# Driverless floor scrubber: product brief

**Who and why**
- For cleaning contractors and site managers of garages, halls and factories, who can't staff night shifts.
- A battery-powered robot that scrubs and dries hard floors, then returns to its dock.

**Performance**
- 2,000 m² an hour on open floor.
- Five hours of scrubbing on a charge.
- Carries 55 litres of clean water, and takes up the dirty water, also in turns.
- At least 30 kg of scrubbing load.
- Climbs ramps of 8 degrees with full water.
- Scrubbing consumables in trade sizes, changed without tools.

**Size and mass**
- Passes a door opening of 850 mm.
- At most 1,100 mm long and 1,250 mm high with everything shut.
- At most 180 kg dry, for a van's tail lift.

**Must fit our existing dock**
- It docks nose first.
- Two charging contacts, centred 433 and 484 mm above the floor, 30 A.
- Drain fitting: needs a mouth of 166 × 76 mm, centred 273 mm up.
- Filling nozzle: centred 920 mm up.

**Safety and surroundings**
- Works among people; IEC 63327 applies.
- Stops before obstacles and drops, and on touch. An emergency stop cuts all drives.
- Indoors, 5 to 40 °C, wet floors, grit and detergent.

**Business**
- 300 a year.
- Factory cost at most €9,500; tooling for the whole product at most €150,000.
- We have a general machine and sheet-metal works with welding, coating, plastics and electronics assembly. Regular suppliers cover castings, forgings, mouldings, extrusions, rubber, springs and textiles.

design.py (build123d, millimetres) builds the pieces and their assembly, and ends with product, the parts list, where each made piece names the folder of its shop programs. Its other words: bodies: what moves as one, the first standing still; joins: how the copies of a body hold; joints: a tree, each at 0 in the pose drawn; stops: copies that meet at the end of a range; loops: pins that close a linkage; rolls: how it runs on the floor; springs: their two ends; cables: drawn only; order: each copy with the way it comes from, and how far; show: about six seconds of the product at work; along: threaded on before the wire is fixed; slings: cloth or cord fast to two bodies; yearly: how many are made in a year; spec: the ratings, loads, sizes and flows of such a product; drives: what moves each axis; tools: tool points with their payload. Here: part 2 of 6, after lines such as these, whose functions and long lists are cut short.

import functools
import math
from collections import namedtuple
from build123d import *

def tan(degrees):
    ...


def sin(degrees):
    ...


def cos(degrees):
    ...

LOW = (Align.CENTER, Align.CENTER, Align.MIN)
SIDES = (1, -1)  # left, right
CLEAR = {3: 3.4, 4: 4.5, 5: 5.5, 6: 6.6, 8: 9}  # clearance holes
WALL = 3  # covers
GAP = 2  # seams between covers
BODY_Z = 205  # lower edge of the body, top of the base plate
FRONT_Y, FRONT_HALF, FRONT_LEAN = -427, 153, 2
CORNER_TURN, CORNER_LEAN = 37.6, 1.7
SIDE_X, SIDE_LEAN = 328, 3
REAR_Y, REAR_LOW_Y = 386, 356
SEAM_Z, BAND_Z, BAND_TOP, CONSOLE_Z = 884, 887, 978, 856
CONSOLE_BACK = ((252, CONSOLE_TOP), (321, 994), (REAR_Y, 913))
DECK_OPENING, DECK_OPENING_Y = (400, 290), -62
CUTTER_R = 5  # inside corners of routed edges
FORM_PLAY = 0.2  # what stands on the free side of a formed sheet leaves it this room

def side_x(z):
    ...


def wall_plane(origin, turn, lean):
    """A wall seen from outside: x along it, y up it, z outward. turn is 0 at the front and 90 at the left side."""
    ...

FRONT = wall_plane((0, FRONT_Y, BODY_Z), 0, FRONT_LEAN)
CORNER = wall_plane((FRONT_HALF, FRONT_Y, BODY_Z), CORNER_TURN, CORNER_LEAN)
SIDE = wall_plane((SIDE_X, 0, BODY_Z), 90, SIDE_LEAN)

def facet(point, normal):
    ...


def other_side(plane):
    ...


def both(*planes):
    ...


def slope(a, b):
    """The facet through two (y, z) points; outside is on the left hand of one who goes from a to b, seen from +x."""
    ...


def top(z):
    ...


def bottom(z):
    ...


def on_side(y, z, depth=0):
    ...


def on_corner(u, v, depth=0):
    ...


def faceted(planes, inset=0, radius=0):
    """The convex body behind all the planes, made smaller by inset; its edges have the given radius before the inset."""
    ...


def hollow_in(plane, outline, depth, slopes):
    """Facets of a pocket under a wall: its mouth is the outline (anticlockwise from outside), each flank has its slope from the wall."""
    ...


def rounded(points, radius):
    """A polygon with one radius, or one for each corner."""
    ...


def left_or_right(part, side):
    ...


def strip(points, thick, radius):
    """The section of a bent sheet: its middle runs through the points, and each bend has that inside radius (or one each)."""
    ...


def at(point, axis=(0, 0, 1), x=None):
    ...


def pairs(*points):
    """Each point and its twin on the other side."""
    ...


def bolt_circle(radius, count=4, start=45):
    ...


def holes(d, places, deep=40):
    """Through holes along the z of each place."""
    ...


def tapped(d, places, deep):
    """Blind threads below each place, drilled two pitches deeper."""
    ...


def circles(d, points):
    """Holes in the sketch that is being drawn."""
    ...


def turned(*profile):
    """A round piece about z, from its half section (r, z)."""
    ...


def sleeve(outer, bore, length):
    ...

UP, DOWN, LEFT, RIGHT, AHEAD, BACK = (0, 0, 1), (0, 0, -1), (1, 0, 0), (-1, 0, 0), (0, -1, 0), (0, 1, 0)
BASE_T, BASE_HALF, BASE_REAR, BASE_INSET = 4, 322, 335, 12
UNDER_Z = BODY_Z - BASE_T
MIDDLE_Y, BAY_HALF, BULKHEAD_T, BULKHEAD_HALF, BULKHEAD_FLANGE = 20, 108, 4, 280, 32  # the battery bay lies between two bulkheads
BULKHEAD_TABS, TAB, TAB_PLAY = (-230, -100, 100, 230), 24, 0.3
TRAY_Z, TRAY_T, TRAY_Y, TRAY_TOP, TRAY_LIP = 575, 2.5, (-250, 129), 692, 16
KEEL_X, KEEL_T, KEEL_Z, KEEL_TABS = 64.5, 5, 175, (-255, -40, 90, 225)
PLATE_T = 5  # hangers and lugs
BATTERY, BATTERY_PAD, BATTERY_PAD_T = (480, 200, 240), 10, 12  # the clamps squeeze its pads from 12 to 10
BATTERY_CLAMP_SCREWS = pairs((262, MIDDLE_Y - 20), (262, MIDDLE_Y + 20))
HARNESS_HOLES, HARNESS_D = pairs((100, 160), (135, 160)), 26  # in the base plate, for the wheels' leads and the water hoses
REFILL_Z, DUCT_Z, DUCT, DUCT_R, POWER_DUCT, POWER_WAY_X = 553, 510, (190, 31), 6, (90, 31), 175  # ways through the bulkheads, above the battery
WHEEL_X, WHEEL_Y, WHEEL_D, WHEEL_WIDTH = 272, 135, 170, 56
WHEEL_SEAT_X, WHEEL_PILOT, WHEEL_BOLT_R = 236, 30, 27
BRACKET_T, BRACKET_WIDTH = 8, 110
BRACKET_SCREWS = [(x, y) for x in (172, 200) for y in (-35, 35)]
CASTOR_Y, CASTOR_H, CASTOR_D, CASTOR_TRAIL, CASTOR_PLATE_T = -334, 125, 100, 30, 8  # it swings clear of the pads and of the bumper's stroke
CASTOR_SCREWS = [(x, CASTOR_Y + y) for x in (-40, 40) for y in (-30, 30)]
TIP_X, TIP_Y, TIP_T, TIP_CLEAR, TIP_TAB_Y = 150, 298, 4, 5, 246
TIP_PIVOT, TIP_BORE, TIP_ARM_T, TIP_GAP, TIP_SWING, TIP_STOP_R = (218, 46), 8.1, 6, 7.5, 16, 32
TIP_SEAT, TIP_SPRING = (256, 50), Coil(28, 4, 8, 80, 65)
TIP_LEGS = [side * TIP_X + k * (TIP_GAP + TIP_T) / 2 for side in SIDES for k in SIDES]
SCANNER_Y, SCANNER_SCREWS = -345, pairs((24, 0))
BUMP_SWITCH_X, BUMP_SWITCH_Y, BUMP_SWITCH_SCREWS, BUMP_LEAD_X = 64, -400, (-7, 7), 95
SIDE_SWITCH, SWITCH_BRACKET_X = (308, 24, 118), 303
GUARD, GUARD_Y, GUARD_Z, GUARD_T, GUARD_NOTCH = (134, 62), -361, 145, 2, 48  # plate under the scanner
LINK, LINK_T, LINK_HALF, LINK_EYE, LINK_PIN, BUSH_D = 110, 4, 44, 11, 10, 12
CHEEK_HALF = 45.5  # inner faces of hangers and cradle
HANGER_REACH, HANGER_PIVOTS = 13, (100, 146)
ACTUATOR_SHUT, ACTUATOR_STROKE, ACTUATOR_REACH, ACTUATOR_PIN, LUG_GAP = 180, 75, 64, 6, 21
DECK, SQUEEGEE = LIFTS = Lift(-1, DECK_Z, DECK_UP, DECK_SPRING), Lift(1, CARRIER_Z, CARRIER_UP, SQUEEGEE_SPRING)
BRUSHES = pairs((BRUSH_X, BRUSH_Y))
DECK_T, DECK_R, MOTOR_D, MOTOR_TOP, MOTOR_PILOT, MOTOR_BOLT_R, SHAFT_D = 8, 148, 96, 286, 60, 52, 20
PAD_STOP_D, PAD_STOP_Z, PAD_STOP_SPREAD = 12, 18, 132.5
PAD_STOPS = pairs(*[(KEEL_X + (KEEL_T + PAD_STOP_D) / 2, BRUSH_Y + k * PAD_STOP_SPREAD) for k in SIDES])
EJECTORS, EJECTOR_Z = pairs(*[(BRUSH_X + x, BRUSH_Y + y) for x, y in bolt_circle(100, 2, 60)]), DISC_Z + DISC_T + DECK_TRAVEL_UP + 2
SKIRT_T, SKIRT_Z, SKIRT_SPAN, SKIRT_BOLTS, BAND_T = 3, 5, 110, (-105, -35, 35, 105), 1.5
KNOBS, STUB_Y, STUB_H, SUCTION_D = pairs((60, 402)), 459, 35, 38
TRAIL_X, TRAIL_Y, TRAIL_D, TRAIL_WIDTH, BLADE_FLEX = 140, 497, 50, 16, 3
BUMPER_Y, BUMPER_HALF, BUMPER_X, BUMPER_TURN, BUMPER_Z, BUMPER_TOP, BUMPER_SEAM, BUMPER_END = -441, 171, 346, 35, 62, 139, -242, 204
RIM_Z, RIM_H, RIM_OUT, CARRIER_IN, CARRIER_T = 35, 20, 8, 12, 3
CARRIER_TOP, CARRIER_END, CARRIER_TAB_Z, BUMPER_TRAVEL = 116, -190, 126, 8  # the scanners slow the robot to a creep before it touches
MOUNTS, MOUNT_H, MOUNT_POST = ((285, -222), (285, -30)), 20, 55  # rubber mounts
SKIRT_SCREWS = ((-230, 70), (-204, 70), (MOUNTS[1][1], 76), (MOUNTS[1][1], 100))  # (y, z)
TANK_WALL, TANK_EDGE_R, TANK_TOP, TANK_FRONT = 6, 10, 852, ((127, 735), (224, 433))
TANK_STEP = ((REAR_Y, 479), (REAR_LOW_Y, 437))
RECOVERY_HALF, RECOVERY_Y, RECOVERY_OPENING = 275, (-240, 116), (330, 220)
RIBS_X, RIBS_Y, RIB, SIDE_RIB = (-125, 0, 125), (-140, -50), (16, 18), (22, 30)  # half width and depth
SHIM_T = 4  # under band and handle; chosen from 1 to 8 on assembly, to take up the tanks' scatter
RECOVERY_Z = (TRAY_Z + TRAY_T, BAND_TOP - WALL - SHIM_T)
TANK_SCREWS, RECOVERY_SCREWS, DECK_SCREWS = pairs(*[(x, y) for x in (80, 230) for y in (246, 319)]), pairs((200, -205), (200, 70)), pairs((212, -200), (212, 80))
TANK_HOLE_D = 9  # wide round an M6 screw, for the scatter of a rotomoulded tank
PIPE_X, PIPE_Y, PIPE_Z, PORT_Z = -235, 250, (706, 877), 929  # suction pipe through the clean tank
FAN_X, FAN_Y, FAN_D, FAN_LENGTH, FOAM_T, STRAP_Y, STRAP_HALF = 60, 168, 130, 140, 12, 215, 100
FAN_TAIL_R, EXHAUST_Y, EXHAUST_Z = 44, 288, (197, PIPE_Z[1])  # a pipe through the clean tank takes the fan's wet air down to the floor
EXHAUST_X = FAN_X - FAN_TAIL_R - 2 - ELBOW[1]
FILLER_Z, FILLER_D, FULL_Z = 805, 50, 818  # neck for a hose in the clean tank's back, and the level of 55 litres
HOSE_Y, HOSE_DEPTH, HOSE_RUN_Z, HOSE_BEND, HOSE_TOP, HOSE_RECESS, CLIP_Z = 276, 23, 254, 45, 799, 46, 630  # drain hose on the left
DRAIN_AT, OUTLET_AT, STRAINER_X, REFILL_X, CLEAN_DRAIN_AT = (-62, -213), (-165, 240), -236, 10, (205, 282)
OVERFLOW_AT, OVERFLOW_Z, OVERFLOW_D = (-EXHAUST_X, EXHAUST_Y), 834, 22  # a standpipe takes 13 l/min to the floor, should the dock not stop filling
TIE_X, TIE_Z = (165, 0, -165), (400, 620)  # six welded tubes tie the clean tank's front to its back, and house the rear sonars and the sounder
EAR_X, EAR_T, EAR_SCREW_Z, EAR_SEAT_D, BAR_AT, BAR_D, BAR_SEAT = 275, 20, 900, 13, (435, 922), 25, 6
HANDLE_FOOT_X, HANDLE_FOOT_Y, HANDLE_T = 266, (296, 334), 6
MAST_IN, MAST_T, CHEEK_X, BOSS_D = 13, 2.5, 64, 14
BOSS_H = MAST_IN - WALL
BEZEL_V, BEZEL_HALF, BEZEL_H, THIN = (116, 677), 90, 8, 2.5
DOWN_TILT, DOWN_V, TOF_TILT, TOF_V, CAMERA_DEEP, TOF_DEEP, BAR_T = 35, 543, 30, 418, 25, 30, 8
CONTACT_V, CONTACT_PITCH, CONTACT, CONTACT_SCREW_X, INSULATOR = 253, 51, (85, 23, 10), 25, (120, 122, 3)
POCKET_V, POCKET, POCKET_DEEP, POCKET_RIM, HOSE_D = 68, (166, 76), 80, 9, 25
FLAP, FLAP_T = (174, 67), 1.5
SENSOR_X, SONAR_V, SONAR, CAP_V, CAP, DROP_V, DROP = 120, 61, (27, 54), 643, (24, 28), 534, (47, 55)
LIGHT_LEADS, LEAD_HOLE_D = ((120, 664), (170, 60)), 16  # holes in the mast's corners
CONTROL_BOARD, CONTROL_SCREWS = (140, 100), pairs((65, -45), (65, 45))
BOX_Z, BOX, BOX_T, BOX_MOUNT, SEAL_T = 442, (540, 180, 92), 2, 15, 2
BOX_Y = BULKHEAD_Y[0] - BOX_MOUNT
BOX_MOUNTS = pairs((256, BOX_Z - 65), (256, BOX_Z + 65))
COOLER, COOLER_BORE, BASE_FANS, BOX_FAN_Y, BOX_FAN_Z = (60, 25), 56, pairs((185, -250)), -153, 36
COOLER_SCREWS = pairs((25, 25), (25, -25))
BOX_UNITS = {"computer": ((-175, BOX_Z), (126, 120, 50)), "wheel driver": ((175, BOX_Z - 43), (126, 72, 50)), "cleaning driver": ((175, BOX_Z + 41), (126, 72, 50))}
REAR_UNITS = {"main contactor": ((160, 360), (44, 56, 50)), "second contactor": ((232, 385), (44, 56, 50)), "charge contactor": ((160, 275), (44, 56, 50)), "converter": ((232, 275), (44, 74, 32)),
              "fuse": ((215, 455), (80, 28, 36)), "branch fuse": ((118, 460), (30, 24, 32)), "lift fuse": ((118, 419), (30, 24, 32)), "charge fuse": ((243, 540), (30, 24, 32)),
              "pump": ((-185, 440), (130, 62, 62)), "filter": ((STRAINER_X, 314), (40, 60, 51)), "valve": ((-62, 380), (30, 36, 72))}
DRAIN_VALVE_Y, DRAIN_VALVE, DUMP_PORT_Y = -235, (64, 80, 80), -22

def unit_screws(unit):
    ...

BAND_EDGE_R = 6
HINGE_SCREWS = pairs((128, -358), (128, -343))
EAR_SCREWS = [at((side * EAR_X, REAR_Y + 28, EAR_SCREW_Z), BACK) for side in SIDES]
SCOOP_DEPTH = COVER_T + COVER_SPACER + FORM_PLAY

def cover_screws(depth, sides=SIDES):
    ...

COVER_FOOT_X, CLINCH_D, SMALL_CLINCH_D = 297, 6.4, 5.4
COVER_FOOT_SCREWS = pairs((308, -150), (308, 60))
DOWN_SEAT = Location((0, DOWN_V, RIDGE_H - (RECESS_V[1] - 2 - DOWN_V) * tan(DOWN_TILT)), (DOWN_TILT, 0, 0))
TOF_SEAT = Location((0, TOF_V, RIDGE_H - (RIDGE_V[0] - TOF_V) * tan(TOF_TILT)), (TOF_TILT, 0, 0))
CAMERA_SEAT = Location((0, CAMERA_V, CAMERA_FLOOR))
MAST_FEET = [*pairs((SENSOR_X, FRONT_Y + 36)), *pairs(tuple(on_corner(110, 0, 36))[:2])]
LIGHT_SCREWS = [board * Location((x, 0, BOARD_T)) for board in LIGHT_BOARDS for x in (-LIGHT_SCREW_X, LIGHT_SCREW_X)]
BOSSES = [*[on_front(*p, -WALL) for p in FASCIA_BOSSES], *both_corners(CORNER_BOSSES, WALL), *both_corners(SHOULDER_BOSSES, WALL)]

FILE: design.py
CAMERAS = [FRONT.location * seat * Location((0, 0, -THIN)) for seat in (CAMERA_SEAT, DOWN_SEAT, TOF_SEAT)]
BARS = [camera * Location((0, 0, -deep - BAR_T / 2)) for camera, deep in zip(CAMERAS, (CAMERA_DEEP, CAMERA_DEEP, TOF_DEEP))]
BAR_SCREWS = [bar * at((side * (CHEEK_X + MAST_T), y, 0), (side, 0, 0)) for side in SIDES for bar in BARS for y in (-5, 5)]
REFILL_V = BAND_Z + FLAP[1] / 2 - BODY_Z


def mast_tab(wall, lean, u, width, z, reach):
    """A foot, bent inward from the mast's lower or upper edge."""
    inward = 1 if z < SEAM_Z else -1
    level = z - BODY_Z + inward * MAST_T / 2
    wall_at = lambda h: (-(MAST_IN + MAST_T / 2) / cos(lean) - h * tan(lean), h)
    with BuildPart() as tab:
        with BuildSketch(Plane(wall.from_local_coords((u, 0, 0)), wall.x_dir.cross(Vector(UP)), -wall.x_dir)):
            add(strip([wall_at(level + inward * 20), wall_at(level), (wall_at(level)[0] - reach, level)], MAST_T, MAST_T))
        extrude(amount=width / 2, both=True)
    return tab.part


def make_sensor_mast():
    middle, walls = -MAST_IN - MAST_T / 2, [FRONT, *both(CORNER)]
    with BuildPart() as mast:
        add(faceted(walls, MAST_IN, MAST_IN + 2 * MAST_T))
        add(faceted(walls, MAST_IN + MAST_T, MAST_IN + 2 * MAST_T), mode=Mode.SUBTRACT)
        split(bisect_by=top(BODY_Z + 9))
        split(bisect_by=bottom(BAND_TOP - WALL - 9))
        split(bisect_by=Plane.YZ)
        split(bisect_by=facet(on_corner(212, 0), CORNER.y_dir * -0.045 - CORNER.x_dir))
        add(mast_tab(FRONT, FRONT_LEAN, SENSOR_X, 40, BODY_Z, 36))
        add(mast_tab(CORNER, CORNER_LEAN, 110, 50, BODY_Z, 36))
        add(mast_tab(FRONT, FRONT_LEAN, 119, 40, BAND_TOP - WALL, 54))
        with BuildSketch(FRONT):
            for v, width, high in ((POCKET_V, POCKET[0] + 9, POCKET[1] + 9), (REFILL_V + 20, POCKET[0] + 6, POCKET[1] + 46), (CONTACT_V, 110, 130), (505, 2 * CHEEK_X + 16, 310)):
                with Locations((0, v)):
                    RectangleRounded(width, high, 4)
            with Locations((SENSOR_X, SONAR_V), (SENSOR_X, CAP_V)):
                Circle(LEAD_HOLE_D / 2)
            with Locations((SENSOR_X - 2, DROP_V + 8)):
                RectangleRounded(42, 56, 4)
        extrude(amount=-30, mode=Mode.SUBTRACT)
        with BuildSketch(Plane(FRONT.from_local_coords((0, 652, 0)), LEFT, -FRONT.y_dir)):  # cheeks, bent out of the window
            add(strip([(CHEEK_X + 12, middle), (CHEEK_X + MAST_T / 2, middle), (CHEEK_X + MAST_T / 2, -62)], MAST_T, MAST_T))
        extrude(amount=245)
        with BuildSketch(CORNER):
            with Locations((112, 410)):
                RectangleRounded(110, 110, 15)
            with Locations(*LIGHT_LEADS):
                Circle(LEAD_HOLE_D / 2)
        extrude(amount=-30, mode=Mode.SUBTRACT)
        mirror(about=Plane.YZ)
        holes(CLEAR[3] + 0.6, [boss * Location((0, 0, -BOSS_H)) for boss in BOSSES], 8)
        holes(3, LIGHT_SCREWS, 10)
        holes(CLEAR[3], BAR_SCREWS, 8)
        holes(CLINCH_D, [*[at((*p, BODY_Z)) for p in MAST_FEET], *[at((*p, BAND_TOP - WALL)) for p in HINGE_SCREWS]], 8)
    return mast.part


CAMERA_SCREW_X = 22.5


def make_camera_bar():
    with BuildPart() as bar:
        Box(2 * CHEEK_X, 20, BAR_T)
        holes(CLEAR[3], [at((side * CAMERA_SCREW_X, 0, 0)) for side in SIDES])
        tapped(3, [at((side * CHEEK_X, y, 0), (side, 0, 0)) for side in SIDES for y in (-5, 5)], 9)
    return bar.part


# Tanks
def spot(x, y, z, axis):
    return at((x, y, z), axis, LEFT)


HOSE_CLIP = at(on_side(HOSE_Y, CLIP_Z, HOSE_RECESS), SIDE.z_dir, BACK)
TANK_SLANT = slope(*TANK_FRONT[::-1])
REFILL_PORT = at((REFILL_X, TANK_FRONT[1][0] - (REFILL_Z + 14 - TANK_FRONT[1][1]) * (TANK_FRONT[1][0] - TANK_FRONT[0][0]) / (TANK_FRONT[0][1] - TANK_FRONT[1][1]), REFILL_Z + 14), TANK_SLANT.z_dir, LEFT)
OUTLET = at((OUTLET_AT[0], TANK_FRONT[1][0], OUTLET_AT[1]), AHEAD, UP)
FILLER = spot(0, REAR_Y, FILLER_Z, BACK)
STRAP_SCREWS = [(FAN_X + side * STRAP_HALF, STRAP_Y) for side in SIDES]
HANDLE_FEET = pairs(*[(HANDLE_FOOT_X, y) for y in HANDLE_FOOT_Y])
INSERT_KNURL, INSERT_LENGTH, INSERT_THREAD = 9, 17, 15.5  # the thread takes the screws with any shim from 1 to 8
INSERT_D = INSERT_KNURL - 0.5  # the moulded pocket: the hot knurl displaces the rest
INSERT_FLANGE_D, INSERT_FLANGE_T = 13, 2  # it lies flush and spans the frame's wide holes, so that the screw, at 5 N m, clamps brass and can't draw the insert out
FLOAT_D, FLOAT_HOLE = 16, 23  # a float turns in its seal until it stands right, and is then drawn tight
TANK_BOSS_D, TANK_BOSS_OUT, TAP_D, TAP_STEM = 28, 34, 20, 30  # welded bosses carry the threads of tap and drain cock
CLEAN_INSERTS = [*[spot(*p, BODY_Z, DOWN) for p in TANK_SCREWS], *[spot(*p, TANK_TOP, UP) for p in STRAP_SCREWS + HANDLE_FEET], HOSE_CLIP]
RECOVERY_INSERTS = [*[spot(*p, RECOVERY_Z[0], DOWN) for p in RECOVERY_SCREWS], *[spot(*p, RECOVERY_Z[1], UP) for p in DECK_SCREWS]]
FLOATS = [spot(55, TANK_FRONT[1][0], 245, AHEAD), spot(190, RECOVERY_Y[0], 845, AHEAD)]  # clean tank empty; recovery tank full, with the ball still 32 from its seat
FULL_FLOAT = spot(-110, 200, TANK_TOP, UP)
AIR_PORTS = [spot(x, RECOVERY_Y[1], PORT_Z, BACK) for x in (PIPE_X, FAN_X)]
DRAIN_PORT = spot(*DRAIN_AT, RECOVERY_Z[0], DOWN)
PIPE_HOLES = [spot(PIPE_X, PIPE_Y, TANK_TOP, UP), spot(PIPE_X, PIPE_Y, PIPE_Z[0] + 30, UP), spot(EXHAUST_X, EXHAUST_Y, TANK_TOP, UP), spot(EXHAUST_X, EXHAUST_Y, BODY_Z, DOWN)]
CLEAN_DRAIN = spot(*CLEAN_DRAIN_AT, BODY_Z, DOWN)
OVERFLOW_HOLES = [spot(*OVERFLOW_AT, TANK_TOP, UP), spot(*OVERFLOW_AT, BODY_Z, DOWN)]


def tank_front_y(z):
    (high_y, high), (low_y, low) = TANK_FRONT
    return low_y + max(z - low, 0) * (high_y - low_y) / (high - low)


TIES = [spot(x, y, z, BACK) for y, z in zip((REAR_LOW_Y, REAR_Y), TIE_Z) for x in TIE_X]
TIE_FRONTS = [spot(x, tank_front_y(z), z, AHEAD) for z in TIE_Z for x in TIE_X]
TIE_LENGTHS = [round(y - tank_front_y(z + SUCTION_D / 2)) + 3 for y, z in zip((REAR_LOW_Y, REAR_Y), TIE_Z)]  # flush behind, and proud in front
CLEAN_HOLES = {TANK_BOSS_D: [OUTLET, CLEAN_DRAIN], FLOAT_HOLE: [FLOATS[0], FULL_FLOAT], HOSE_D: [REFILL_PORT], SUCTION_D: [*PIPE_HOLES, *OVERFLOW_HOLES, *TIES, *TIE_FRONTS], FILLER_D: [FILLER]}
RECOVERY_HOLES = {FLOAT_HOLE: FLOATS[1:], HOSE_D: [DRAIN_PORT], SUCTION_D: AIR_PORTS}


def insert_bosses(places, wall):
    """The wall builds up round a domed pin of the mould to a blind boss, so that no insert reaches the water."""
    r = INSERT_D / 2 + 1.07 * wall  # a little thicker than elsewhere
    with BuildPart() as boss:
        with BuildSketch(Plane.XZ):
            with BuildLine():
                root = [(r + 1, 0), (r + 1, 0.2 - wall), (r, -0.8 - wall)] if wall else [(INSERT_FLANGE_D / 2, 0), (INSERT_FLANGE_D / 2, -INSERT_FLANGE_T), (r, -INSERT_FLANGE_T)]
                Polyline((0, -INSERT_LENGTH - r), (0, 0), *root, (r, -INSERT_LENGTH))
                RadiusArc((r, -INSERT_LENGTH), (0, -INSERT_LENGTH - r), r)
            make_face()
        revolve(axis=Axis.Z)
    return [place * boss.part for place in places]


def hose_recess(grow):
    """The drain hose lies in this channel, which turns forward at its foot."""
    low, high, head = HOSE_RUN_Z - 23, HOSE_RUN_Z + 23, HOSE_TOP + 8
    corners = [(160, low), (300, low), (300, head - 76), (334, head - 58), (334, head - 16), (302, head), (222, head), (256, high), (160, high)]
    with BuildPart() as recess:
        with BuildSketch(SIDE.offset(-HOSE_RECESS - grow)):
            add(rounded([(y, (z - BODY_Z) / cos(SIDE_LEAN)) for y, z in corners], [8, 68, 16, 30, 30, 30, 8, 20, 8]))
            offset(amount=grow)
        extrude(amount=100)
        fillet(recess.faces().sort_by(Axis.X)[0].edges(), 5 + grow)
    return recess.part


@functools.cache
def clean_tank_body(inset):
    right = [hollow_in(SIDE, [(184, 478), (252, 405), (290, 405), (340, 485), (283, 535), (220, 535)], 92, [88, 88, 88, 88, 87, 88]),
             hollow_in(SIDE, [(250, 430), (415, 259.5), (415, 350), (305, 462)], 72, [88] * 4),
             hollow_in(SIDE, [(226, 525), (300, 525), (264, 566)], 10, [60] * 3)]
    with BuildPart() as body:
        add(faceted([*both(SIDE), top(TANK_TOP), facet((0, *TANK_FRONT[0]), AHEAD), facet((0, REAR_Y, 0), BACK), bottom(BODY_Z)], TANK_EDGE_R))
        for step in ([facet((0, *TANK_FRONT[1]), BACK), TANK_SLANT.reverse()], [facet((0, REAR_LOW_Y, 0), AHEAD), slope(*TANK_STEP).reverse()]):
            add(faceted(step, -TANK_EDGE_R, 10), mode=Mode.SUBTRACT)
        for recess in right:  # suction hose
            add(faceted([other_side(plane) for plane in recess], -TANK_EDGE_R, 5), mode=Mode.SUBTRACT)
        add(hose_recess(TANK_EDGE_R), mode=Mode.SUBTRACT)
        offset(amount=TANK_EDGE_R - inset, kind=Kind.ARC)
        add(insert_bosses(CLEAN_INSERTS, inset), mode=Mode.SUBTRACT)
    return body.part


@functools.cache
def recovery_tank_body(inset):
    """Ribs carry the fan's suction; those of the floor leave a gutter to the drain."""
    front, rear = RECOVERY_Y
    faces = [(wall_plane((0, front, 0), 0, 0), RIBS_X, RIB, 0, 1200), (wall_plane((0, rear, 0), 180, 0), RIBS_X, RIB, 0, 1200), (Plane((0, 0, RECOVERY_Z[0]), RIGHT, DOWN), RIBS_X, RIB, front + 75, rear - 60),
             *[(wall_plane((side * RECOVERY_HALF, 0, 0), side * 90, 0), [side * y for y in RIBS_Y], SIDE_RIB, 0, 1200) for side in SIDES]]
    with BuildPart() as body:
        add(faceted([*both(facet((RECOVERY_HALF, 0, 0), LEFT)), facet((0, front, 0), AHEAD), facet((0, rear, 0), BACK), bottom(RECOVERY_Z[0]), top(RECOVERY_Z[1])], TANK_EDGE_R))
        for face, places, (half, deep), start, end in faces:
            for x in places:
                add(faceted(hollow_in(face, [(x - half, start), (x + half, start), (x + half, end), (x - half, end)], deep, [75] * 4), -TANK_EDGE_R, 4), mode=Mode.SUBTRACT)
        offset(amount=TANK_EDGE_R - inset, kind=Kind.ARC)
        add(insert_bosses(RECOVERY_INSERTS, inset), mode=Mode.SUBTRACT)
    return body.part


def make_clean_tank():
    with BuildPart() as tank:
        add(clean_tank_body(0))
        add(clean_tank_body(TANK_WALL), mode=Mode.SUBTRACT)
        for d, places in CLEAN_HOLES.items():
            holes(d, places, 2 * TANK_WALL + 4 + 12 * (d == SUCTION_D))
    return tank.part


BASKET_X, BASKET_HALF, BASKET_NOTCH = -85, 52, 9


def tank_opening():
    """The basket hangs in a notch of its front and rear edge."""
    (width, length), (x0, x1) = RECOVERY_OPENING, (BASKET_X - BASKET_HALF - 3, BASKET_X + BASKET_HALF + 3)
    half = [(-width / 2, length / 2), (x0, length / 2), (x0, length / 2 + BASKET_NOTCH), (x1, length / 2 + BASKET_NOTCH), (x1, length / 2), (width / 2, length / 2)]
    radii = [20, 0, CUTTER_R + 1, CUTTER_R + 1, 0, 20]
    return rounded([*[(x, DECK_OPENING_Y - y) for x, y in half], *[(x, DECK_OPENING_Y + y) for x, y in half[::-1]]], radii + radii[::-1])


def make_recovery_tank():
    with BuildPart() as tank:
        add(recovery_tank_body(0))
        add(recovery_tank_body(TANK_WALL), mode=Mode.SUBTRACT)
        extrude(Pos(0, 0, RECOVERY_Z[1]) * tank_opening(), amount=2 * TANK_WALL, both=True, mode=Mode.SUBTRACT)
        for d, places in RECOVERY_HOLES.items():
            holes(d, places, 2 * TANK_WALL + 4)
    return tank.part


BARB, BEAD = 24, 0.5  # a hose is clamped behind the bead of its stub
SPIGOT_OUT, SPIGOT_IN = 28, 20  # those for water end flush inside, so that the tanks run empty


def spigot_profile(d, inside):
    r, bore = d / 2, d / 2 - 2.5
    return [(bore, -inside), (r - 1, -inside), (r, 1 - inside), (r, 0), (r + 4, 0), (r + 4, 3), (r, 3), (r, SPIGOT_OUT - 6), (r + BEAD, SPIGOT_OUT - 6), (r + BEAD, SPIGOT_OUT - 3), (r - 1, SPIGOT_OUT), (bore, SPIGOT_OUT)]


def make_spigot(d, inside):  # spin-welded into the tank's wall
    return turned(*spigot_profile(d, inside))


def make_suction_pipe():
    return sleeve(SUCTION_D, SUCTION_D - 6, PIPE_Z[1] - PIPE_Z[0])


def make_exhaust_pipe():
    return sleeve(SUCTION_D, SUCTION_D - 6, EXHAUST_Z[1] - EXHAUST_Z[0])


OVERFLOW_LENGTH = TANK_TOP + 3 - EXHAUST_Z[0]


def make_overflow_pipe():
    with BuildPart() as pipe:
        add(sleeve(SUCTION_D, SUCTION_D - 6, OVERFLOW_LENGTH))
        holes(OVERFLOW_D, [at((0, 0, OVERFLOW_Z - EXHAUST_Z[0]), BACK)], 2 * SUCTION_D)
    return pipe.part


def make_tank_tie(length):
    return sleeve(SUCTION_D, SUCTION_D - 6, length)


TANK_BOSS_PROFILE = [(TANK_BOSS_D / 2 - 0.5, -TANK_WALL), (TANK_BOSS_D / 2, 0.5 - TANK_WALL), (TANK_BOSS_D / 2, 0), (TANK_BOSS_D / 2 + 5, 0), (TANK_BOSS_D / 2 + 5, TANK_BOSS_OUT)]


def make_tank_boss():  # spin-welded into the tank's wall, and threaded right through
    return turned((TAP_D / 2, -TANK_WALL), *TANK_BOSS_PROFILE, (TAP_D / 2, TANK_BOSS_OUT))


COLLAR_T, COLLAR_WIDE, COLLAR_TIGHT, COLLAR_SQUEEZE = 12, 7, 1.5, 2


def make_tank_collar():  # closed-cell; bonded in the band's opening and pressed on the tank, it keeps rinse water from running under the band
    with BuildPart() as collar:
        with BuildSketch():
            for out, mode in ((COLLAR_TIGHT, Mode.ADD), (COLLAR_TIGHT - COLLAR_WIDE, Mode.SUBTRACT)):
                RectangleRounded(DECK_OPENING[0] + 2 * out, DECK_OPENING[1] + 2 * out, 40 + out, mode=mode)
        extrude(amount=COLLAR_T)
    return collar.part


GASKET_T, TANK_COVER = 6, (DECK_OPENING[0] - 14, DECK_OPENING[1] - 14)  # the collar locates the cover


def make_tank_gasket():
    with BuildPart() as gasket:
        with BuildSketch():
            RectangleRounded(*TANK_COVER, 33)
            RectangleRounded(TANK_COVER[0] - 22, TANK_COVER[1] - 22, 22, mode=Mode.SUBTRACT)
        extrude(amount=GASKET_T)
    return gasket.part


def make_tank_cover():  # the fan's suction draws it on to its gasket
    with BuildPart() as cover:
        with BuildSketch():
            RectangleRounded(*TANK_COVER, 33)
        extrude(amount=10)
    return cover.part


def make_debris_basket():  # it hangs on the rim of the tank's opening
    y, floor, half = RECOVERY_OPENING[1] / 2 + BASKET_NOTCH - 3, -115, BASKET_HALF
    with BuildPart() as basket:
        with BuildSketch(Plane.YZ):
            add(strip([(-y - 10, 0.5), (-y, 0.5), (-y, floor), (y, floor), (y, 0.5), (y + 10, 0.5)], 1, 1))
        extrude(amount=half - 4, both=True)
        with BuildSketch(Plane.XZ):
            add(strip([(-half, floor + 44), (-half, floor), (half, floor), (half, -8)], 1, 1))  # the jet comes in over the low side, and breaks on the high one
        extrude(amount=y - 4, both=True)
        with BuildSketch(Plane.XY.offset(floor)):
            with GridLocations(0, 14, 1, 14):
                SlotOverall(80, 3)
        extrude(amount=2, both=True, mode=Mode.SUBTRACT)
    return basket.part


FOAM_R = FAN_D / 2 + FOAM_T


def make_fan_silencer():
    return sleeve(2 * FOAM_R, FAN_D, 90)


def make_fan_strap():
    inside = FOAM_R - FOAM_T / 4  # it squeezes the silencer by a quarter
    x, foot, crown = inside + BAND_T / 2, TANK_TOP + BAND_T / 2 - PORT_Z, inside + BAND_T / 2
    with BuildPart() as strap:
        with BuildSketch(Plane.XZ):
            add(strip([(-STRAP_HALF - 12, foot), (-x, foot), (-x, crown), (x, crown), (x, foot), (STRAP_HALF + 12, foot)], BAND_T, [2, inside - 2, inside - 2, 2]))
        extrude(amount=15, both=True)
        with BuildSketch(Plane.XY.offset(foot)):  # slots, for the tank's scatter
            with Locations(*pairs((STRAP_HALF, 0))):
                SlotOverall(11, CLEAR[6])
        extrude(amount=BAND_T, both=True, mode=Mode.SUBTRACT)
    return strap.part


# Handle
def rear_y(z):
    return REAR_Y + (CONSOLE_BACK[2][1] - z) * tan(2)


def make_handle_ear(side):
    (y1, z1), (y2, z2), high, low = *CONSOLE_BACK[1:], 946, 874
    with BuildPart() as ear:
        with BuildSketch(Plane.YZ.offset(EAR_X).shift_origin((EAR_X, FORM_PLAY, 4 * FORM_PLAY))):  # it bears on the upright face, and clears the slope
            add(rounded([(y1 + (y2 - y1) * (z1 - high) / (z1 - z2), high), (y2, z2), (rear_y(low), low), (467, 888), (451, high)], [0, BAND_EDGE_R - 2, 0, 8, 8]))
        extrude(amount=EAR_T / 2, both=True)
        with Locations(at((EAR_X - EAR_T / 2, *BAR_AT), LEFT)):  # seat of the bar
            Cylinder(BAR_D / 2 + 0.1, BAR_SEAT + 0.5, align=LOW, mode=Mode.SUBTRACT)
        holes(CLEAR[6], EAR_SCREWS[:1], 100)
        with Locations(EAR_SCREWS[0]):
            Cylinder(EAR_SEAT_D / 2, 70, align=LOW, mode=Mode.SUBTRACT)
    return left_or_right(ear.part, side)


BAR_LENGTH = 2 * (EAR_X - EAR_T / 2 + BAR_SEAT)


def make_handle_bar():
    return sleeve(BAR_D, BAR_D - 4, BAR_LENGTH)


def make_handle_bracket():  # with two threads, it serves either side
    reach = EAR_X - HANDLE_FOOT_X
    wall = [(rear_y(z) - WALL - HANDLE_T / 2, z) for z in (TANK_TOP + SHIM_T + HANDLE_T / 2, EAR_SCREW_Z + 10)]
    with BuildPart() as bracket:
        with BuildSketch(Plane.YZ):
            add(strip([(HANDLE_FOOT_Y[0] - 16, wall[0][1]), *wall], HANDLE_T, HANDLE_T))
        extrude(amount=reach + 11, both=True)
        with BuildSketch(Plane.XY.offset(TANK_TOP + SHIM_T)):
            with Locations(*[(0, y) for y in HANDLE_FOOT_Y]):
                SlotCenterToCenter(6, CLEAR[6], rotation=90)
        extrude(amount=HANDLE_T, mode=Mode.SUBTRACT)
        holes(6, [at(p, BACK) for p in pairs((reach, wall[1][0], EAR_SCREW_Z))], 10)
    return bracket.part


# Bumper
def bumper_line(inset, end):
    """The bumper's outline in plan, drawn in by inset, from the right side round the front to the left."""
    nose, x, y = BUMPER_HALF - inset * tan(BUMPER_TURN / 2), BUMPER_X - inset, BUMPER_Y + inset
    half = [(nose, y), (x, y + (x - nose) * tan(BUMPER_TURN)), (x, end)]
    return [*[(-u, v) for u, v in half[::-1]], *half]


@functools.cache
def bumper_body(inset):
    with BuildPart() as body:
        for z in (BUMPER_Z - 20, BUMPER_TOP - inset):
            drawn_in = inset + (z - BUMPER_Z) * tan(2)
            with BuildSketch(Plane.XY.offset(z)):
                add(rounded(bumper_line(drawn_in, BUMPER_SEAM + 40 - inset), 26 - drawn_in))
        loft(ruled=True)
        fillet(body.edges().group_by(Axis.Z)[-1], 6 - inset)
    return body.part


def bumper_opening():
    half = [(76, GUARD_Y - BUMPER_TRAVEL - 1), (76, -299), (236, -299), (292, -256), (330, -256), (330, -220)]
    return rounded([*[(-x, y) for x, y in half[::-1]], *half], CUTTER_R + 1)


def make_front_bumper():
    with BuildPart() as bumper:
        add(bumper_body(0))
        add(bumper_body(WALL), mode=Mode.SUBTRACT)
        split(bisect_by=top(BUMPER_Z))
        split(bisect_by=facet((0, BUMPER_SEAM, 0), AHEAD))
        extrude(Pos(0, 0, BUMPER_Z) * bumper_opening(), amount=100, mode=Mode.SUBTRACT)
    return bumper.part


CARRIER_LINE = bumper_line(CARRIER_IN + CARRIER_T / 2, CARRIER_END)
CARRIER_TABS = [  # on the carrier's middle line, with x outward
    *[Location((x, CARRIER_LINE[3][1], 0), (0, 0, -90)) for x in (120, -120)],
    *[Location((side * (CARRIER_LINE[3][0] + CARRIER_LINE[4][0]) / 2, (CARRIER_LINE[3][1] + CARRIER_LINE[4][1]) / 2, 0), (0, 0, side * BUMPER_TURN - 90)) for side in SIDES]]
BUMPER_BOSSES = [tab * Location((-24, 0, BUMPER_TOP - WALL)) for tab in CARRIER_TABS]
MOUNT_REACH = CARRIER_LINE[4][0] - MOUNTS[0][0]


def bumper_tab(reach, foot, hole_at, hole_d):
    with BuildPart() as tab:
        with BuildSketch(Plane.XZ):
            add(strip([(0, foot), (0, CARRIER_TAB_Z - CARRIER_T / 2), (-reach, CARRIER_TAB_Z - CARRIER_T / 2)], CARRIER_T, CARRIER_T))
        extrude(amount=18, both=True)
        holes(hole_d, [at((-hole_at, 0, CARRIER_TAB_Z))], 10)
    return tab.part

def make_bumper_carrier():
    with BuildPart() as carrier:
        extrude(Pos(0, 0, RIM_Z) * strip(CARRIER_LINE, CARRIER_T, CARRIER_T), amount=CARRIER_TOP - RIM_Z)
        with Locations((0, CARRIER_LINE[3][1], RIM_Z)):  # this meets the castor plate before the switches bottom
            Box(110, CARRIER_T, CASTOR_H + CASTOR_PLATE_T - 1 - RIM_Z, align=LOW)
        small, large = bumper_tab(36, 100, 24, 4), bumper_tab(MOUNT_REACH + 15, 100, MOUNT_REACH, CLEAR[6])
        with Locations(*CARRIER_TABS):
            add(small)
        with Locations(*[Location((side * CARRIER_LINE[4][0], MOUNTS[0][1], 0), (0, 0, 90 - 90 * side)) for side in SIDES]):
            add(large)
        holes(CLEAR[4], [at((0, y, z), LEFT) for y, z in SKIRT_SCREWS[:2]], 800)
    return carrier.part


def make_skirt_hanger():
    with BuildPart() as hanger:
        add(bumper_tab(MOUNT_REACH + 15, 64, MOUNT_REACH, CLEAR[6]))
        holes(CLEAR[4], [at((0, 0, z), LEFT) for _, z in SKIRT_SCREWS[2:]], 10)
    return hanger.part


SKIRT_IN, SKIRT_WALL, SKIRT_BACK, SKIRT_LENGTH = BUMPER_X - CARRIER_IN, 2.5, 4.2, BUMPER_END - BUMPER_SEAM - GAP


def skirt_section():
    with BuildSketch() as section:
        add(rounded([(SKIRT_IN, RIM_Z), (SKIRT_IN + 3, RIM_Z), (SKIRT_IN + 3, BUMPER_Z), (BUMPER_X, BUMPER_Z), (BUMPER_X - 1.5, BUMPER_TOP), (SKIRT_IN, BUMPER_TOP)], [0.5, 0.5, 1, 1, 3, 1]))
        x, z0, z1 = SKIRT_IN + SKIRT_BACK, BUMPER_Z + SKIRT_WALL, BUMPER_TOP - SKIRT_WALL
        add(rounded([(x, z0), (BUMPER_X - SKIRT_WALL, z0), (BUMPER_X - 1.5 - SKIRT_WALL, z1), (x, z1)], 1), mode=Mode.SUBTRACT)
    return section.sketch


def make_side_skirt(side):
    with BuildPart() as skirt:
        extrude(Plane.XZ.offset(-BUMPER_END) * skirt_section(), amount=SKIRT_LENGTH)
        holes(4, [at((SKIRT_IN, y, z), LEFT) for y, z in SKIRT_SCREWS], 2 * SKIRT_BACK + 2)
    return left_or_right(skirt.part, side)


def make_front_rim():
    with BuildPart() as rim:
        with BuildSketch(Plane.XY.offset(RIM_Z)):
            add(rounded(bumper_line(-RIM_OUT, BUMPER_SEAM), [0, 34, 34, 34, 34, 0]))
            add(rounded(bumper_line(CARRIER_IN, BUMPER_SEAM + 10), [0, *[2 * CARRIER_T] * 4, 0]), mode=Mode.SUBTRACT)
        extrude(amount=RIM_H)
    return rim.part


RIM_WIDE = BUMPER_X + RIM_OUT - SKIRT_IN - 3


def rim_section():
    with BuildSketch() as section:
        add(rounded([(0, 0), (RIM_WIDE, 0), (RIM_WIDE, RIM_H), (0, RIM_H)], [0.5, 2.5, 2.5, 0.5]))
        with Locations((RIM_WIDE / 2, RIM_H / 2)):
            RectangleRounded(RIM_WIDE - 6, RIM_H - 6, 1.5, mode=Mode.SUBTRACT)
    return section.sketch


def make_side_rim():
    with BuildPart() as rim:
        extrude(Plane.XZ * rim_section(), amount=SKIRT_LENGTH / 2, both=True)
    return rim.part


# Chassis: one weldment, located by tabs
def slots(points, length, width):
    with Locations(*points):
        Rectangle(length + TAB_PLAY, width + TAB_PLAY, mode=Mode.SUBTRACT)


def tabs(points):
    with Locations(*points):
        Rectangle(TAB, 2 * (BASE_T - 1))


def make_base_plate():
    nose = FRONT_HALF - BASE_INSET * tan(CORNER_TURN / 2)
    front, shoulder = FRONT_Y + BASE_INSET, FRONT_Y + BASE_INSET + (BASE_HALF - nose) * tan(CORNER_TURN)
    with BuildPart() as plate:
        with BuildSketch(Plane.XY.offset(UNDER_Z)):
            add(rounded([(-nose, front), (nose, front), (BASE_HALF, shoulder), (BASE_HALF, BASE_REAR), (-BASE_HALF, BASE_REAR), (-BASE_HALF, shoulder)], 15))
            circles(MOTOR_D + 16, [(x, y + 4) for x, y in BRUSHES])  # the links carry the deck back a little as it moves
            with Locations(*[(0, lift.head.Y - lift.way * 10) for lift in LIFTS]):  # the actuators go in from below
                SlotOverall(104, 68, rotation=90, mode=Mode.SUBTRACT)
            circles(HARNESS_D, [*HARNESS_HOLES, *pairs((BUMP_LEAD_X, CASTOR_Y)), (0, SCANNER_Y)])
            circles(SUCTION_D + 12, [(EXHAUST_X, EXHAUST_Y), OVERFLOW_AT, CLEAN_DRAIN_AT])
            with Locations(*BASE_FANS):
                circles(4, COOLER_SCREWS)
                for x in range(-24, 25, 8):  # grille
                    with Locations((x, 0)):
                        SlotOverall(2 * math.isqrt(29**2 - x**2), 5, rotation=90, mode=Mode.SUBTRACT)
            circles(CLEAR[8], [(side * x, WHEEL_Y + y) for side in SIDES for x, y in BRACKET_SCREWS])
            circles(CLEAR[6], pairs(*MOUNTS))
            circles(TANK_HOLE_D, TANK_SCREWS)
            circles(CLEAR[5], [*COVER_FOOT_SCREWS, *MAST_FEET])
            circles(CLEAR[4], [(x, SCANNER_Y) for x, _ in SCANNER_SCREWS])
            circles(CLINCH_D, BATTERY_CLAMP_SCREWS)
            circles(4, unit_screws(((0, DRAIN_VALVE_Y), DRAIN_VALVE)))
            slots(pairs(*[(KEEL_X, y) for y in KEEL_TABS]), KEEL_T, TAB)
            slots(pairs((CHEEK_HALF + PLATE_T / 2, MIDDLE_Y)), PLATE_T, TAB)
            slots([*[(x, TIP_TAB_Y) for x in TIP_LEGS], *EJECTORS], TIP_T, TAB)
            slots(pairs((SWITCH_BRACKET_X, SIDE_SWITCH[1] + PLATE_T / 2)), TAB, PLATE_T)
            slots([(x, MIDDLE_Y + way * (BAY_HALF - BULKHEAD_T / 2)) for x in BULKHEAD_TABS for way in SIDES], TAB, BULKHEAD_T)
        extrude(amount=BASE_T)
    return plate.part


def make_keel():
    toe = CASTOR_H + CASTOR_PLATE_T
    with BuildPart() as keel:
        with BuildSketch(Plane.YZ):
            add(rounded([(-352, toe), (-256, toe), (-205, KEEL_Z), (235, KEEL_Z), (262, 192), (262, UNDER_Z), (-285, UNDER_Z), (-285, GUARD_Z - GUARD_T), (-352, GUARD_Z - GUARD_T)], [0, 0, 30, 20, 0, 0, 0, 12, 0]))
            tabs([(y, UNDER_Z) for y in KEEL_TABS])
        extrude(amount=KEEL_T / 2, both=True)
    return keel.part


def make_castor_plate():  # its front edge stops the bumper
    nose = BUMPER_Y + CARRIER_IN + CARRIER_T + BUMPER_TRAVEL
    with BuildPart() as plate:
        with BuildSketch(Plane.XY.offset(CASTOR_H)):
            add(rounded([(-74, nose), (74, nose), (74, -256), (-74, -256)], 6))
            circles(8, CASTOR_SCREWS)
            circles(PAD_STOP_D + 1, PAD_STOPS)
            circles(4, pairs(*[(BUMP_SWITCH_X, BUMP_SWITCH_Y + y) for y in BUMP_SWITCH_SCREWS]))
        extrude(amount=CASTOR_PLATE_T)
    return plate.part


def make_scanner_guard():
    (width, length), y, z = GUARD, GUARD_Y + GUARD_T / 2, GUARD_Z - GUARD_T / 2
    with BuildPart() as guard:
        with BuildSketch(Plane.YZ):
            add(strip([(y, GUARD_Z - 11), (y, z), (GUARD_Y + length, z)], GUARD_T, GUARD_T))
        extrude(amount=width / 2, both=True)
        with Locations((0, GUARD_Y, GUARD_Z)):
            Box(GUARD_NOTCH, 16, 40, mode=Mode.SUBTRACT)
    return guard.part


def make_switch_bracket():  # its outer edge stops the bumper's side
    (x, _, z), edge = SIDE_SWITCH, BUMPER_X - CARRIER_IN - BUMPER_TRAVEL
    with BuildPart() as bracket:
        with BuildSketch(Plane.XZ):
            add(rounded([(x - 16, z - 12), (edge, z - 12), (edge, z + 16), (BASE_HALF - 2, UNDER_Z), (SWITCH_BRACKET_X - 40, UNDER_Z)], [5, 3, 20, 0, 0]))
            tabs([(SWITCH_BRACKET_X, UNDER_Z)])
            circles(4, [(x + k, z) for k in BUMP_SWITCH_SCREWS])
        extrude(amount=PLATE_T / 2, both=True)
    return bracket.part


def make_pad_ejector():
    with BuildPart() as ejector:
        with BuildSketch(Plane.YZ):
            add(rounded([(-7, EJECTOR_Z), (7, EJECTOR_Z), (7, 125), (18, UNDER_Z), (-18, UNDER_Z), (-7, 125)], [5, 5, 0, 0, 0, 0]))
            tabs([(0, UNDER_Z)])
        extrude(amount=TIP_T / 2, both=True)
    return ejector.part


def make_pad_stop():  # welded along the keel
    with BuildPart() as stop:
        Cylinder(PAD_STOP_D / 2, UNDER_Z - PAD_STOP_Z, align=LOW)
    return stop.part


def make_hanger():
    foot = HANGER_PIVOTS[0] - 15
    with BuildPart() as hanger:
        with BuildSketch(Plane.YZ):
            add(rounded([(-29, foot), (29, foot), (45, UNDER_Z), (-45, UNDER_Z)], [12, 12, 0, 0]))
            tabs([(0, UNDER_Z)])
            circles(LINK_PIN + 0.2, pairs(*[(HANGER_REACH, z) for z in HANGER_PIVOTS]))
        extrude(amount=PLATE_T / 2, both=True)
    return hanger.part


TIP_Z = TIP_CLEAR + TRAIL_D / 2
TIP_STOP = (TIP_PIVOT[0] - TIP_STOP_R * sin(TIP_SWING / 2), TIP_PIVOT[1] + TIP_STOP_R * cos(TIP_SWING / 2))


def make_anti_tip_leg():  # two of them carry each arm; their tongues hold its spring
    (y, z), seat, high = TIP_PIVOT, TIP_SEAT[0], TIP_SEAT[1] + TIP_SPRING.fitted
    with BuildPart() as leg:
        with BuildSketch(Plane.YZ):
            add(rounded([(y - 17, z - 12), (y + 17, z - 12), (y + 17, high), (seat - 5, high), (seat - 4, high - 14), (seat + 4, high - 14), (seat + 5, high), (seat + 20, high), (seat + 36, UNDER_Z), (y - 22, UNDER_Z)],
                        [10, 10, 3, 0, 2, 2, 0, 3, 0, 0]))
            tabs([(TIP_TAB_Y, UNDER_Z)])
            circles(8.2, [TIP_PIVOT, TIP_STOP])
        extrude(amount=TIP_T / 2, both=True)
    return leg.part


def make_anti_tip_arm():
    (y, z), (seat, level), horn = TIP_PIVOT, TIP_SEAT, TIP_PIVOT[1] + TIP_STOP_R + 12
    with BuildPart() as arm:
        with BuildSketch(Plane.YZ):
            add(rounded([(y - 16, z - 12), (TIP_Y + 12, TIP_Z - 13), (TIP_Y + 12, TIP_Z + 12), (seat + 18, level), (seat + 8, level), (seat + 4, level + 12), (seat - 4, level + 12), (seat - 8, level), (y + 16, level), (y + 16, horn), (y - 16, horn)],
                        [10, 9, 10, 0, 0, 2, 2, 0, 4, 8, 8]))
            circles(TIP_BORE, [TIP_PIVOT])
            circles(6, [(TIP_Y, TIP_Z)])
            SlotArc(Edge.make_circle(TIP_STOP_R, Plane((y, z, 0)), 90.35 - TIP_SWING / 2, 89.65 + TIP_SWING / 2), 8.4, mode=Mode.SUBTRACT)  # its ends are the stops
        extrude(amount=TIP_ARM_T / 2, both=True)
    return arm.part


def make_coil(coil):
    return sleeve(coil.outer, coil.outer - 2 * coil.wire, coil.fitted)


CLIP_Y = 18  # the drain hose's clips, from the bulkhead's face


def make_bulkhead(way):
    y, half = MIDDLE_Y + way * (BAY_HALF - BULKHEAD_T / 2), BULKHEAD_HALF - BULKHEAD_T / 2
    with BuildPart() as bulkhead:
        with BuildSketch(Plane.XY.offset(BODY_Z)):
            add(strip([(-half, y + way * BULKHEAD_FLANGE), (-half, y), (half, y), (half, y + way * BULKHEAD_FLANGE)], BULKHEAD_T, BULKHEAD_T))
        extrude(amount=TRAY_Z - BODY_Z)
        with BuildSketch(Plane.XZ.offset(-y)):
            tabs([(x, BODY_Z) for x in BULKHEAD_TABS])
        extrude(amount=BULKHEAD_T / 2, both=True)
        with BuildSketch(Plane.XZ.offset(-y)):
            with Locations((0, REFILL_Z), (0, DUCT_Z)):
                RectangleRounded(*DUCT, DUCT_R)
            with Locations(*pairs(((LUG_GAP + PLATE_T) / 2, LIFTS[way > 0].head.Z + 5))):
                Rectangle(PLATE_T + TAB_PLAY, 16 + TAB_PLAY)
            with Locations(*(BOX_MOUNTS if way < 0 else [p for unit in REAR_UNITS.values() for p in unit_screws(unit)])):
                Circle(2)
            if way < 0:
                with Locations(*pairs((150, 275))):
                    RectangleRounded(170, 80, 20)
            else:
                with Locations((POWER_WAY_X, DUCT_Z)):
                    RectangleRounded(*POWER_DUCT, DUCT_R)
        extrude(amount=BULKHEAD_T, both=True, mode=Mode.SUBTRACT)
        holes(6, [at((half, MIDDLE_Y + way * (BAY_HALF + CLIP_Y), HOSE_RUN_Z), LEFT)], 10)
    return bulkhead.part


def make_actuator_lug():
    with BuildPart() as lug:
        with BuildSketch(Plane.YZ):
            add(rounded([(0, -9), (ACTUATOR_REACH + 11, -9), (ACTUATOR_REACH + 11, 11), (12, 11), (0, 30)], [0, 8, 8, 4, 0]))
            with Locations((0, 5)):
                Rectangle(2 * (BULKHEAD_T - 0.5), 16)
            circles(ACTUATOR_PIN + 0.2, [(ACTUATOR_REACH, 0)])
        extrude(amount=PLATE_T / 2, both=True)
    return lug.part


TRAY_IN = SCOOP_DEPTH + WALL  # its sides lie against the shoulders


def make_tank_tray():
    middle = TRAY_Z + TRAY_T / 2
    edge = [(side_x(z) - (TRAY_IN + TRAY_T / 2) / cos(SIDE_LEAN), z) for z in (middle, TRAY_TOP)]
    with BuildPart() as tray:
        with BuildSketch(Plane.XZ.offset(-TRAY_Y[1])):
            add(strip([(-edge[1][0], TRAY_TOP), (-edge[0][0], middle), *edge], TRAY_T, TRAY_T))
        extrude(amount=TRAY_Y[1] - TRAY_Y[0])
        with BuildSketch(Plane.YZ):  # clear of the corner panels and the clean tank
            add(rounded([(TRAY_Y[0], 620), (TRAY_Y[0] + 30, TRAY_TOP + 5), (TRAY_Y[0] - 20, TRAY_TOP + 5), (TRAY_Y[0] - 20, 620)], 0))
            add(rounded([(TRAY_Y[1], 620), (TRAY_Y[1] + 20, 620), (TRAY_Y[1] + 20, TRAY_TOP + 5), (TRAY_Y[1] - 28, TRAY_TOP + 5)], 0))
        extrude(amount=400, both=True, mode=Mode.SUBTRACT)
        with BuildSketch(Plane.YZ):  # a lip keeps drips off the fuses and contactors; they run off the front edge, ahead of the electronics
            add(strip([(TRAY_Y[1], middle), (TRAY_Y[1] + 4, middle), (TRAY_Y[1] + 4, TRAY_Z + TRAY_LIP)], TRAY_T, TRAY_T))
        extrude(amount=edge[0][0] - 6, both=True)
        with BuildSketch(Plane.XY.offset(middle)):
            with Locations(DRAIN_AT):
                Circle(26)
            with Locations(*RECOVERY_SCREWS):
                Circle(TANK_HOLE_D / 2)
        extrude(amount=TRAY_T, both=True, mode=Mode.SUBTRACT)
        holes(CLINCH_D, cover_screws(TRAY_IN), 12)
    return tray.part


def make_wheel_bracket():
    x, z = WHEEL_SEAT_X - BRACKET_T / 2, UNDER_Z - BRACKET_T / 2
    with BuildPart() as bracket:
        with BuildSketch(Plane.XZ):
            add(strip([(155, z), (x, z), (x, 42)], BRACKET_T, 1.5 * BRACKET_T))
        extrude(amount=BRACKET_WIDTH / 2, both=True)
        chamfer(bracket.edges().filter_by(Axis.X).group_by(Axis.Z)[0], 22)
        holes(8, [at((*p, z)) for p in BRACKET_SCREWS])
        with Locations(at((x, 0, WHEEL_D / 2), LEFT)):
            Cylinder(WHEEL_PILOT / 2 + 0.2, 20, mode=Mode.SUBTRACT)
            with Locations(*bolt_circle(WHEEL_BOLT_R)):
                Cylinder(CLEAR[8] / 2, 20, mode=Mode.SUBTRACT)
    return bracket.part


def make_battery_clamp():
    x, lip = BATTERY[0] / 2 + 1, BODY_Z + BATTERY_PAD + BATTERY[2] + 1
    with BuildPart() as clamp:
        with BuildSketch(Plane.XZ):
            add(strip([(x + 32, BODY_Z + 1), (x, BODY_Z + 1), (x, lip), (x - 26, lip)], 2, 2))
        extrude(amount=35, both=True)
        holes(CLEAR[5], [at((x, y - MIDDLE_Y, BODY_Z)) for x, y in BATTERY_CLAMP_SCREWS[:2]], 10)
    return clamp.part


def make_battery_pad():
    with BuildPart() as pad:
        Box(BATTERY[0] - 40, 30, BATTERY_PAD_T, align=LOW)
    return pad.part


# The leads from the front come up through the tray's floor, and are plugged in with the box open. The cover goes in last: it slides in from the left,
# under the tray's eave, until its tongues stand in the right wall, and comes out again with only the side cover off
BOX_EAVE, BOX_FRONT, BOX_PLAY, LEFT_WALL_Y = BOX_Y - BOX[2], BOX_Y - BOX[2] + 7, 1, BOX_Y - 35
BOX_COVER_SCREWS = [at((BOX[0] / 2 + BOX_T, LEFT_WALL_Y + 10, BOX_Z + z), LEFT) for z in (-40, 40)]
BOX_FANS = [at((-BOX[0] / 2, BOX_FAN_Y, BOX_Z + k * BOX_FAN_Z), RIGHT, UP) for k in SIDES]
TONGUE_Z, TONGUE = 74, 10
LEAD_WINDOWS, LEAD_WINDOW, LEAD_WINDOW_Y, BOX_FLOOR = (-170, 0, 170), (130, 28), -171, BOX_Z - BOX[1] / 2


def make_electronics_tray():
    x, y, z = (BOX[0] - BOX_T) / 2, BOX_Y - BOX_T / 2, (BOX[1] - BOX_T) / 2
    with BuildPart() as tray:
        with BuildSketch(Plane.YZ):
            add(strip([(BOX_EAVE, BOX_Z - z), (y, BOX_Z - z), (y, BOX_Z + z), (BOX_EAVE, BOX_Z + z)], BOX_T, BOX_T))
        extrude(amount=x - 2 * BOX_T, both=True)
        with BuildSketch(Plane.XY.offset(BOX_Z)):
            add(strip([(-x, BOX_EAVE), (-x, y), (x, y), (x, LEFT_WALL_Y)], BOX_T, BOX_T))
        extrude(amount=z - 2 * BOX_T, both=True)
        with BuildSketch(Plane.XZ.offset(-y)):
            with Locations(*BOX_MOUNTS):
                Circle(CLEAR[4] / 2)
            with Locations(*[p for unit in BOX_UNITS.values() for p in unit_screws(unit)]):
                Circle(SMALL_CLINCH_D / 2)
            with Locations(*[(u, BOX_Z + v) for u, v in CONTROL_SCREWS]):
                Circle(2.1)
            with Locations((0, DUCT_Z)):  # the harness from the rear comes in here
                RectangleRounded(*DUCT, DUCT_R)
        extrude(amount=BOX_T, both=True, mode=Mode.SUBTRACT)
        with BuildSketch(Plane.XY.offset(BOX_FLOOR)):
            with Locations(*[(u, LEAD_WINDOW_Y) for u in LEAD_WINDOWS]):
                RectangleRounded(*LEAD_WINDOW, 5)
        extrude(amount=BOX_T, mode=Mode.SUBTRACT)
        with Locations(*[(-x, BOX_FRONT, BOX_Z + k * TONGUE_Z) for k in SIDES]):
            Box(2 * BOX_T, BOX_T + 0.6, TONGUE + 1, mode=Mode.SUBTRACT)
        holes(COOLER_BORE, BOX_FANS, 12)
        holes(SMALL_CLINCH_D, [*BOX_COVER_SCREWS, *[fan * Location(p) for fan in BOX_FANS for p in COOLER_SCREWS]], 12)
    return tray.part


def make_electronics_cover():
    x, z = (BOX[0] + BOX_T) / 2, BOX[1] / 2 - BOX_T - BOX_PLAY - BOX_T / 2
    with BuildPart() as cover:
        with BuildSketch(Plane.YZ):  # its lower edge is turned out, clear of the leads
            add(strip([(BOX_FRONT - 12, BOX_Z - z), (BOX_FRONT, BOX_Z - z), (BOX_FRONT, BOX_Z + z), (BOX_FRONT + 12, BOX_Z + z)], BOX_T, BOX_T))
        extrude(amount=x - 2 * BOX_T, both=True)
        with BuildSketch(Plane.XY.offset(BOX_Z)):
            add(strip([(0, BOX_FRONT), (x, BOX_FRONT), (x, LEFT_WALL_Y + 20)], BOX_T, BOX_T))
        extrude(amount=z - 2 * BOX_T, both=True)
        with BuildSketch(Plane.XZ.offset(-BOX_FRONT)):
            for v in (BOX_Z - TONGUE_Z, BOX_Z + TONGUE_Z):
                add(rounded([(2 * BOX_T - x, v - TONGUE / 2), (-x, v - TONGUE / 2), (-x - 5, v - 2), (-x - 5, v + 2), (-x, v + TONGUE / 2), (2 * BOX_T - x, v + TONGUE / 2)], 0))
        extrude(amount=BOX_T / 2, both=True)
        with BuildSketch(Plane.YZ.offset(x)):  # the air leaves here
            with Locations((BOX_FRONT + 27, BOX_Z)):
                with GridLocations(0, 12, 1, 13):
                    SlotOverall(38, 8)
        extrude(amount=BOX_T, both=True, mode=Mode.SUBTRACT)
        holes(CLEAR[4], BOX_COVER_SCREWS, 12)
    return cover.part


def make_lead_seal():  # it closes the tray's floor round each lead; the slits for the plugs are left out
    with BuildPart() as seal:
        with BuildSketch():
            RectangleRounded(2 * LEAD_WINDOWS[-1] + LEAD_WINDOW[0] + 20, LEAD_WINDOW[1] + 18, 8)
            for x, y, d in LEAD_ENTRIES.values():
                circles(d, [(x, y - LEAD_WINDOW_Y)])
        extrude(amount=SEAL_T)
    return seal.part


# Lifts
def make_lift_link():
    x, web = LINK_HALF - LINK_T / 2, -18
    with BuildPart() as link:
        with BuildSketch(Plane.XZ.offset(-LINK + 28)):
            add(strip([(-x, 0), (-x, web), (x, web), (x, 0)], LINK_T, LINK_T))
        extrude(amount=LINK - 56)
        with BuildSketch(*[Plane.YZ.offset(side * x) for side in SIDES]):
            SlotCenterPoint((LINK / 2, 0), (LINK, 0), 2 * LINK_EYE)
            circles(BUSH_D, [(0, 0), (LINK, 0)])
        extrude(amount=LINK_T / 2, both=True)
    return link.part
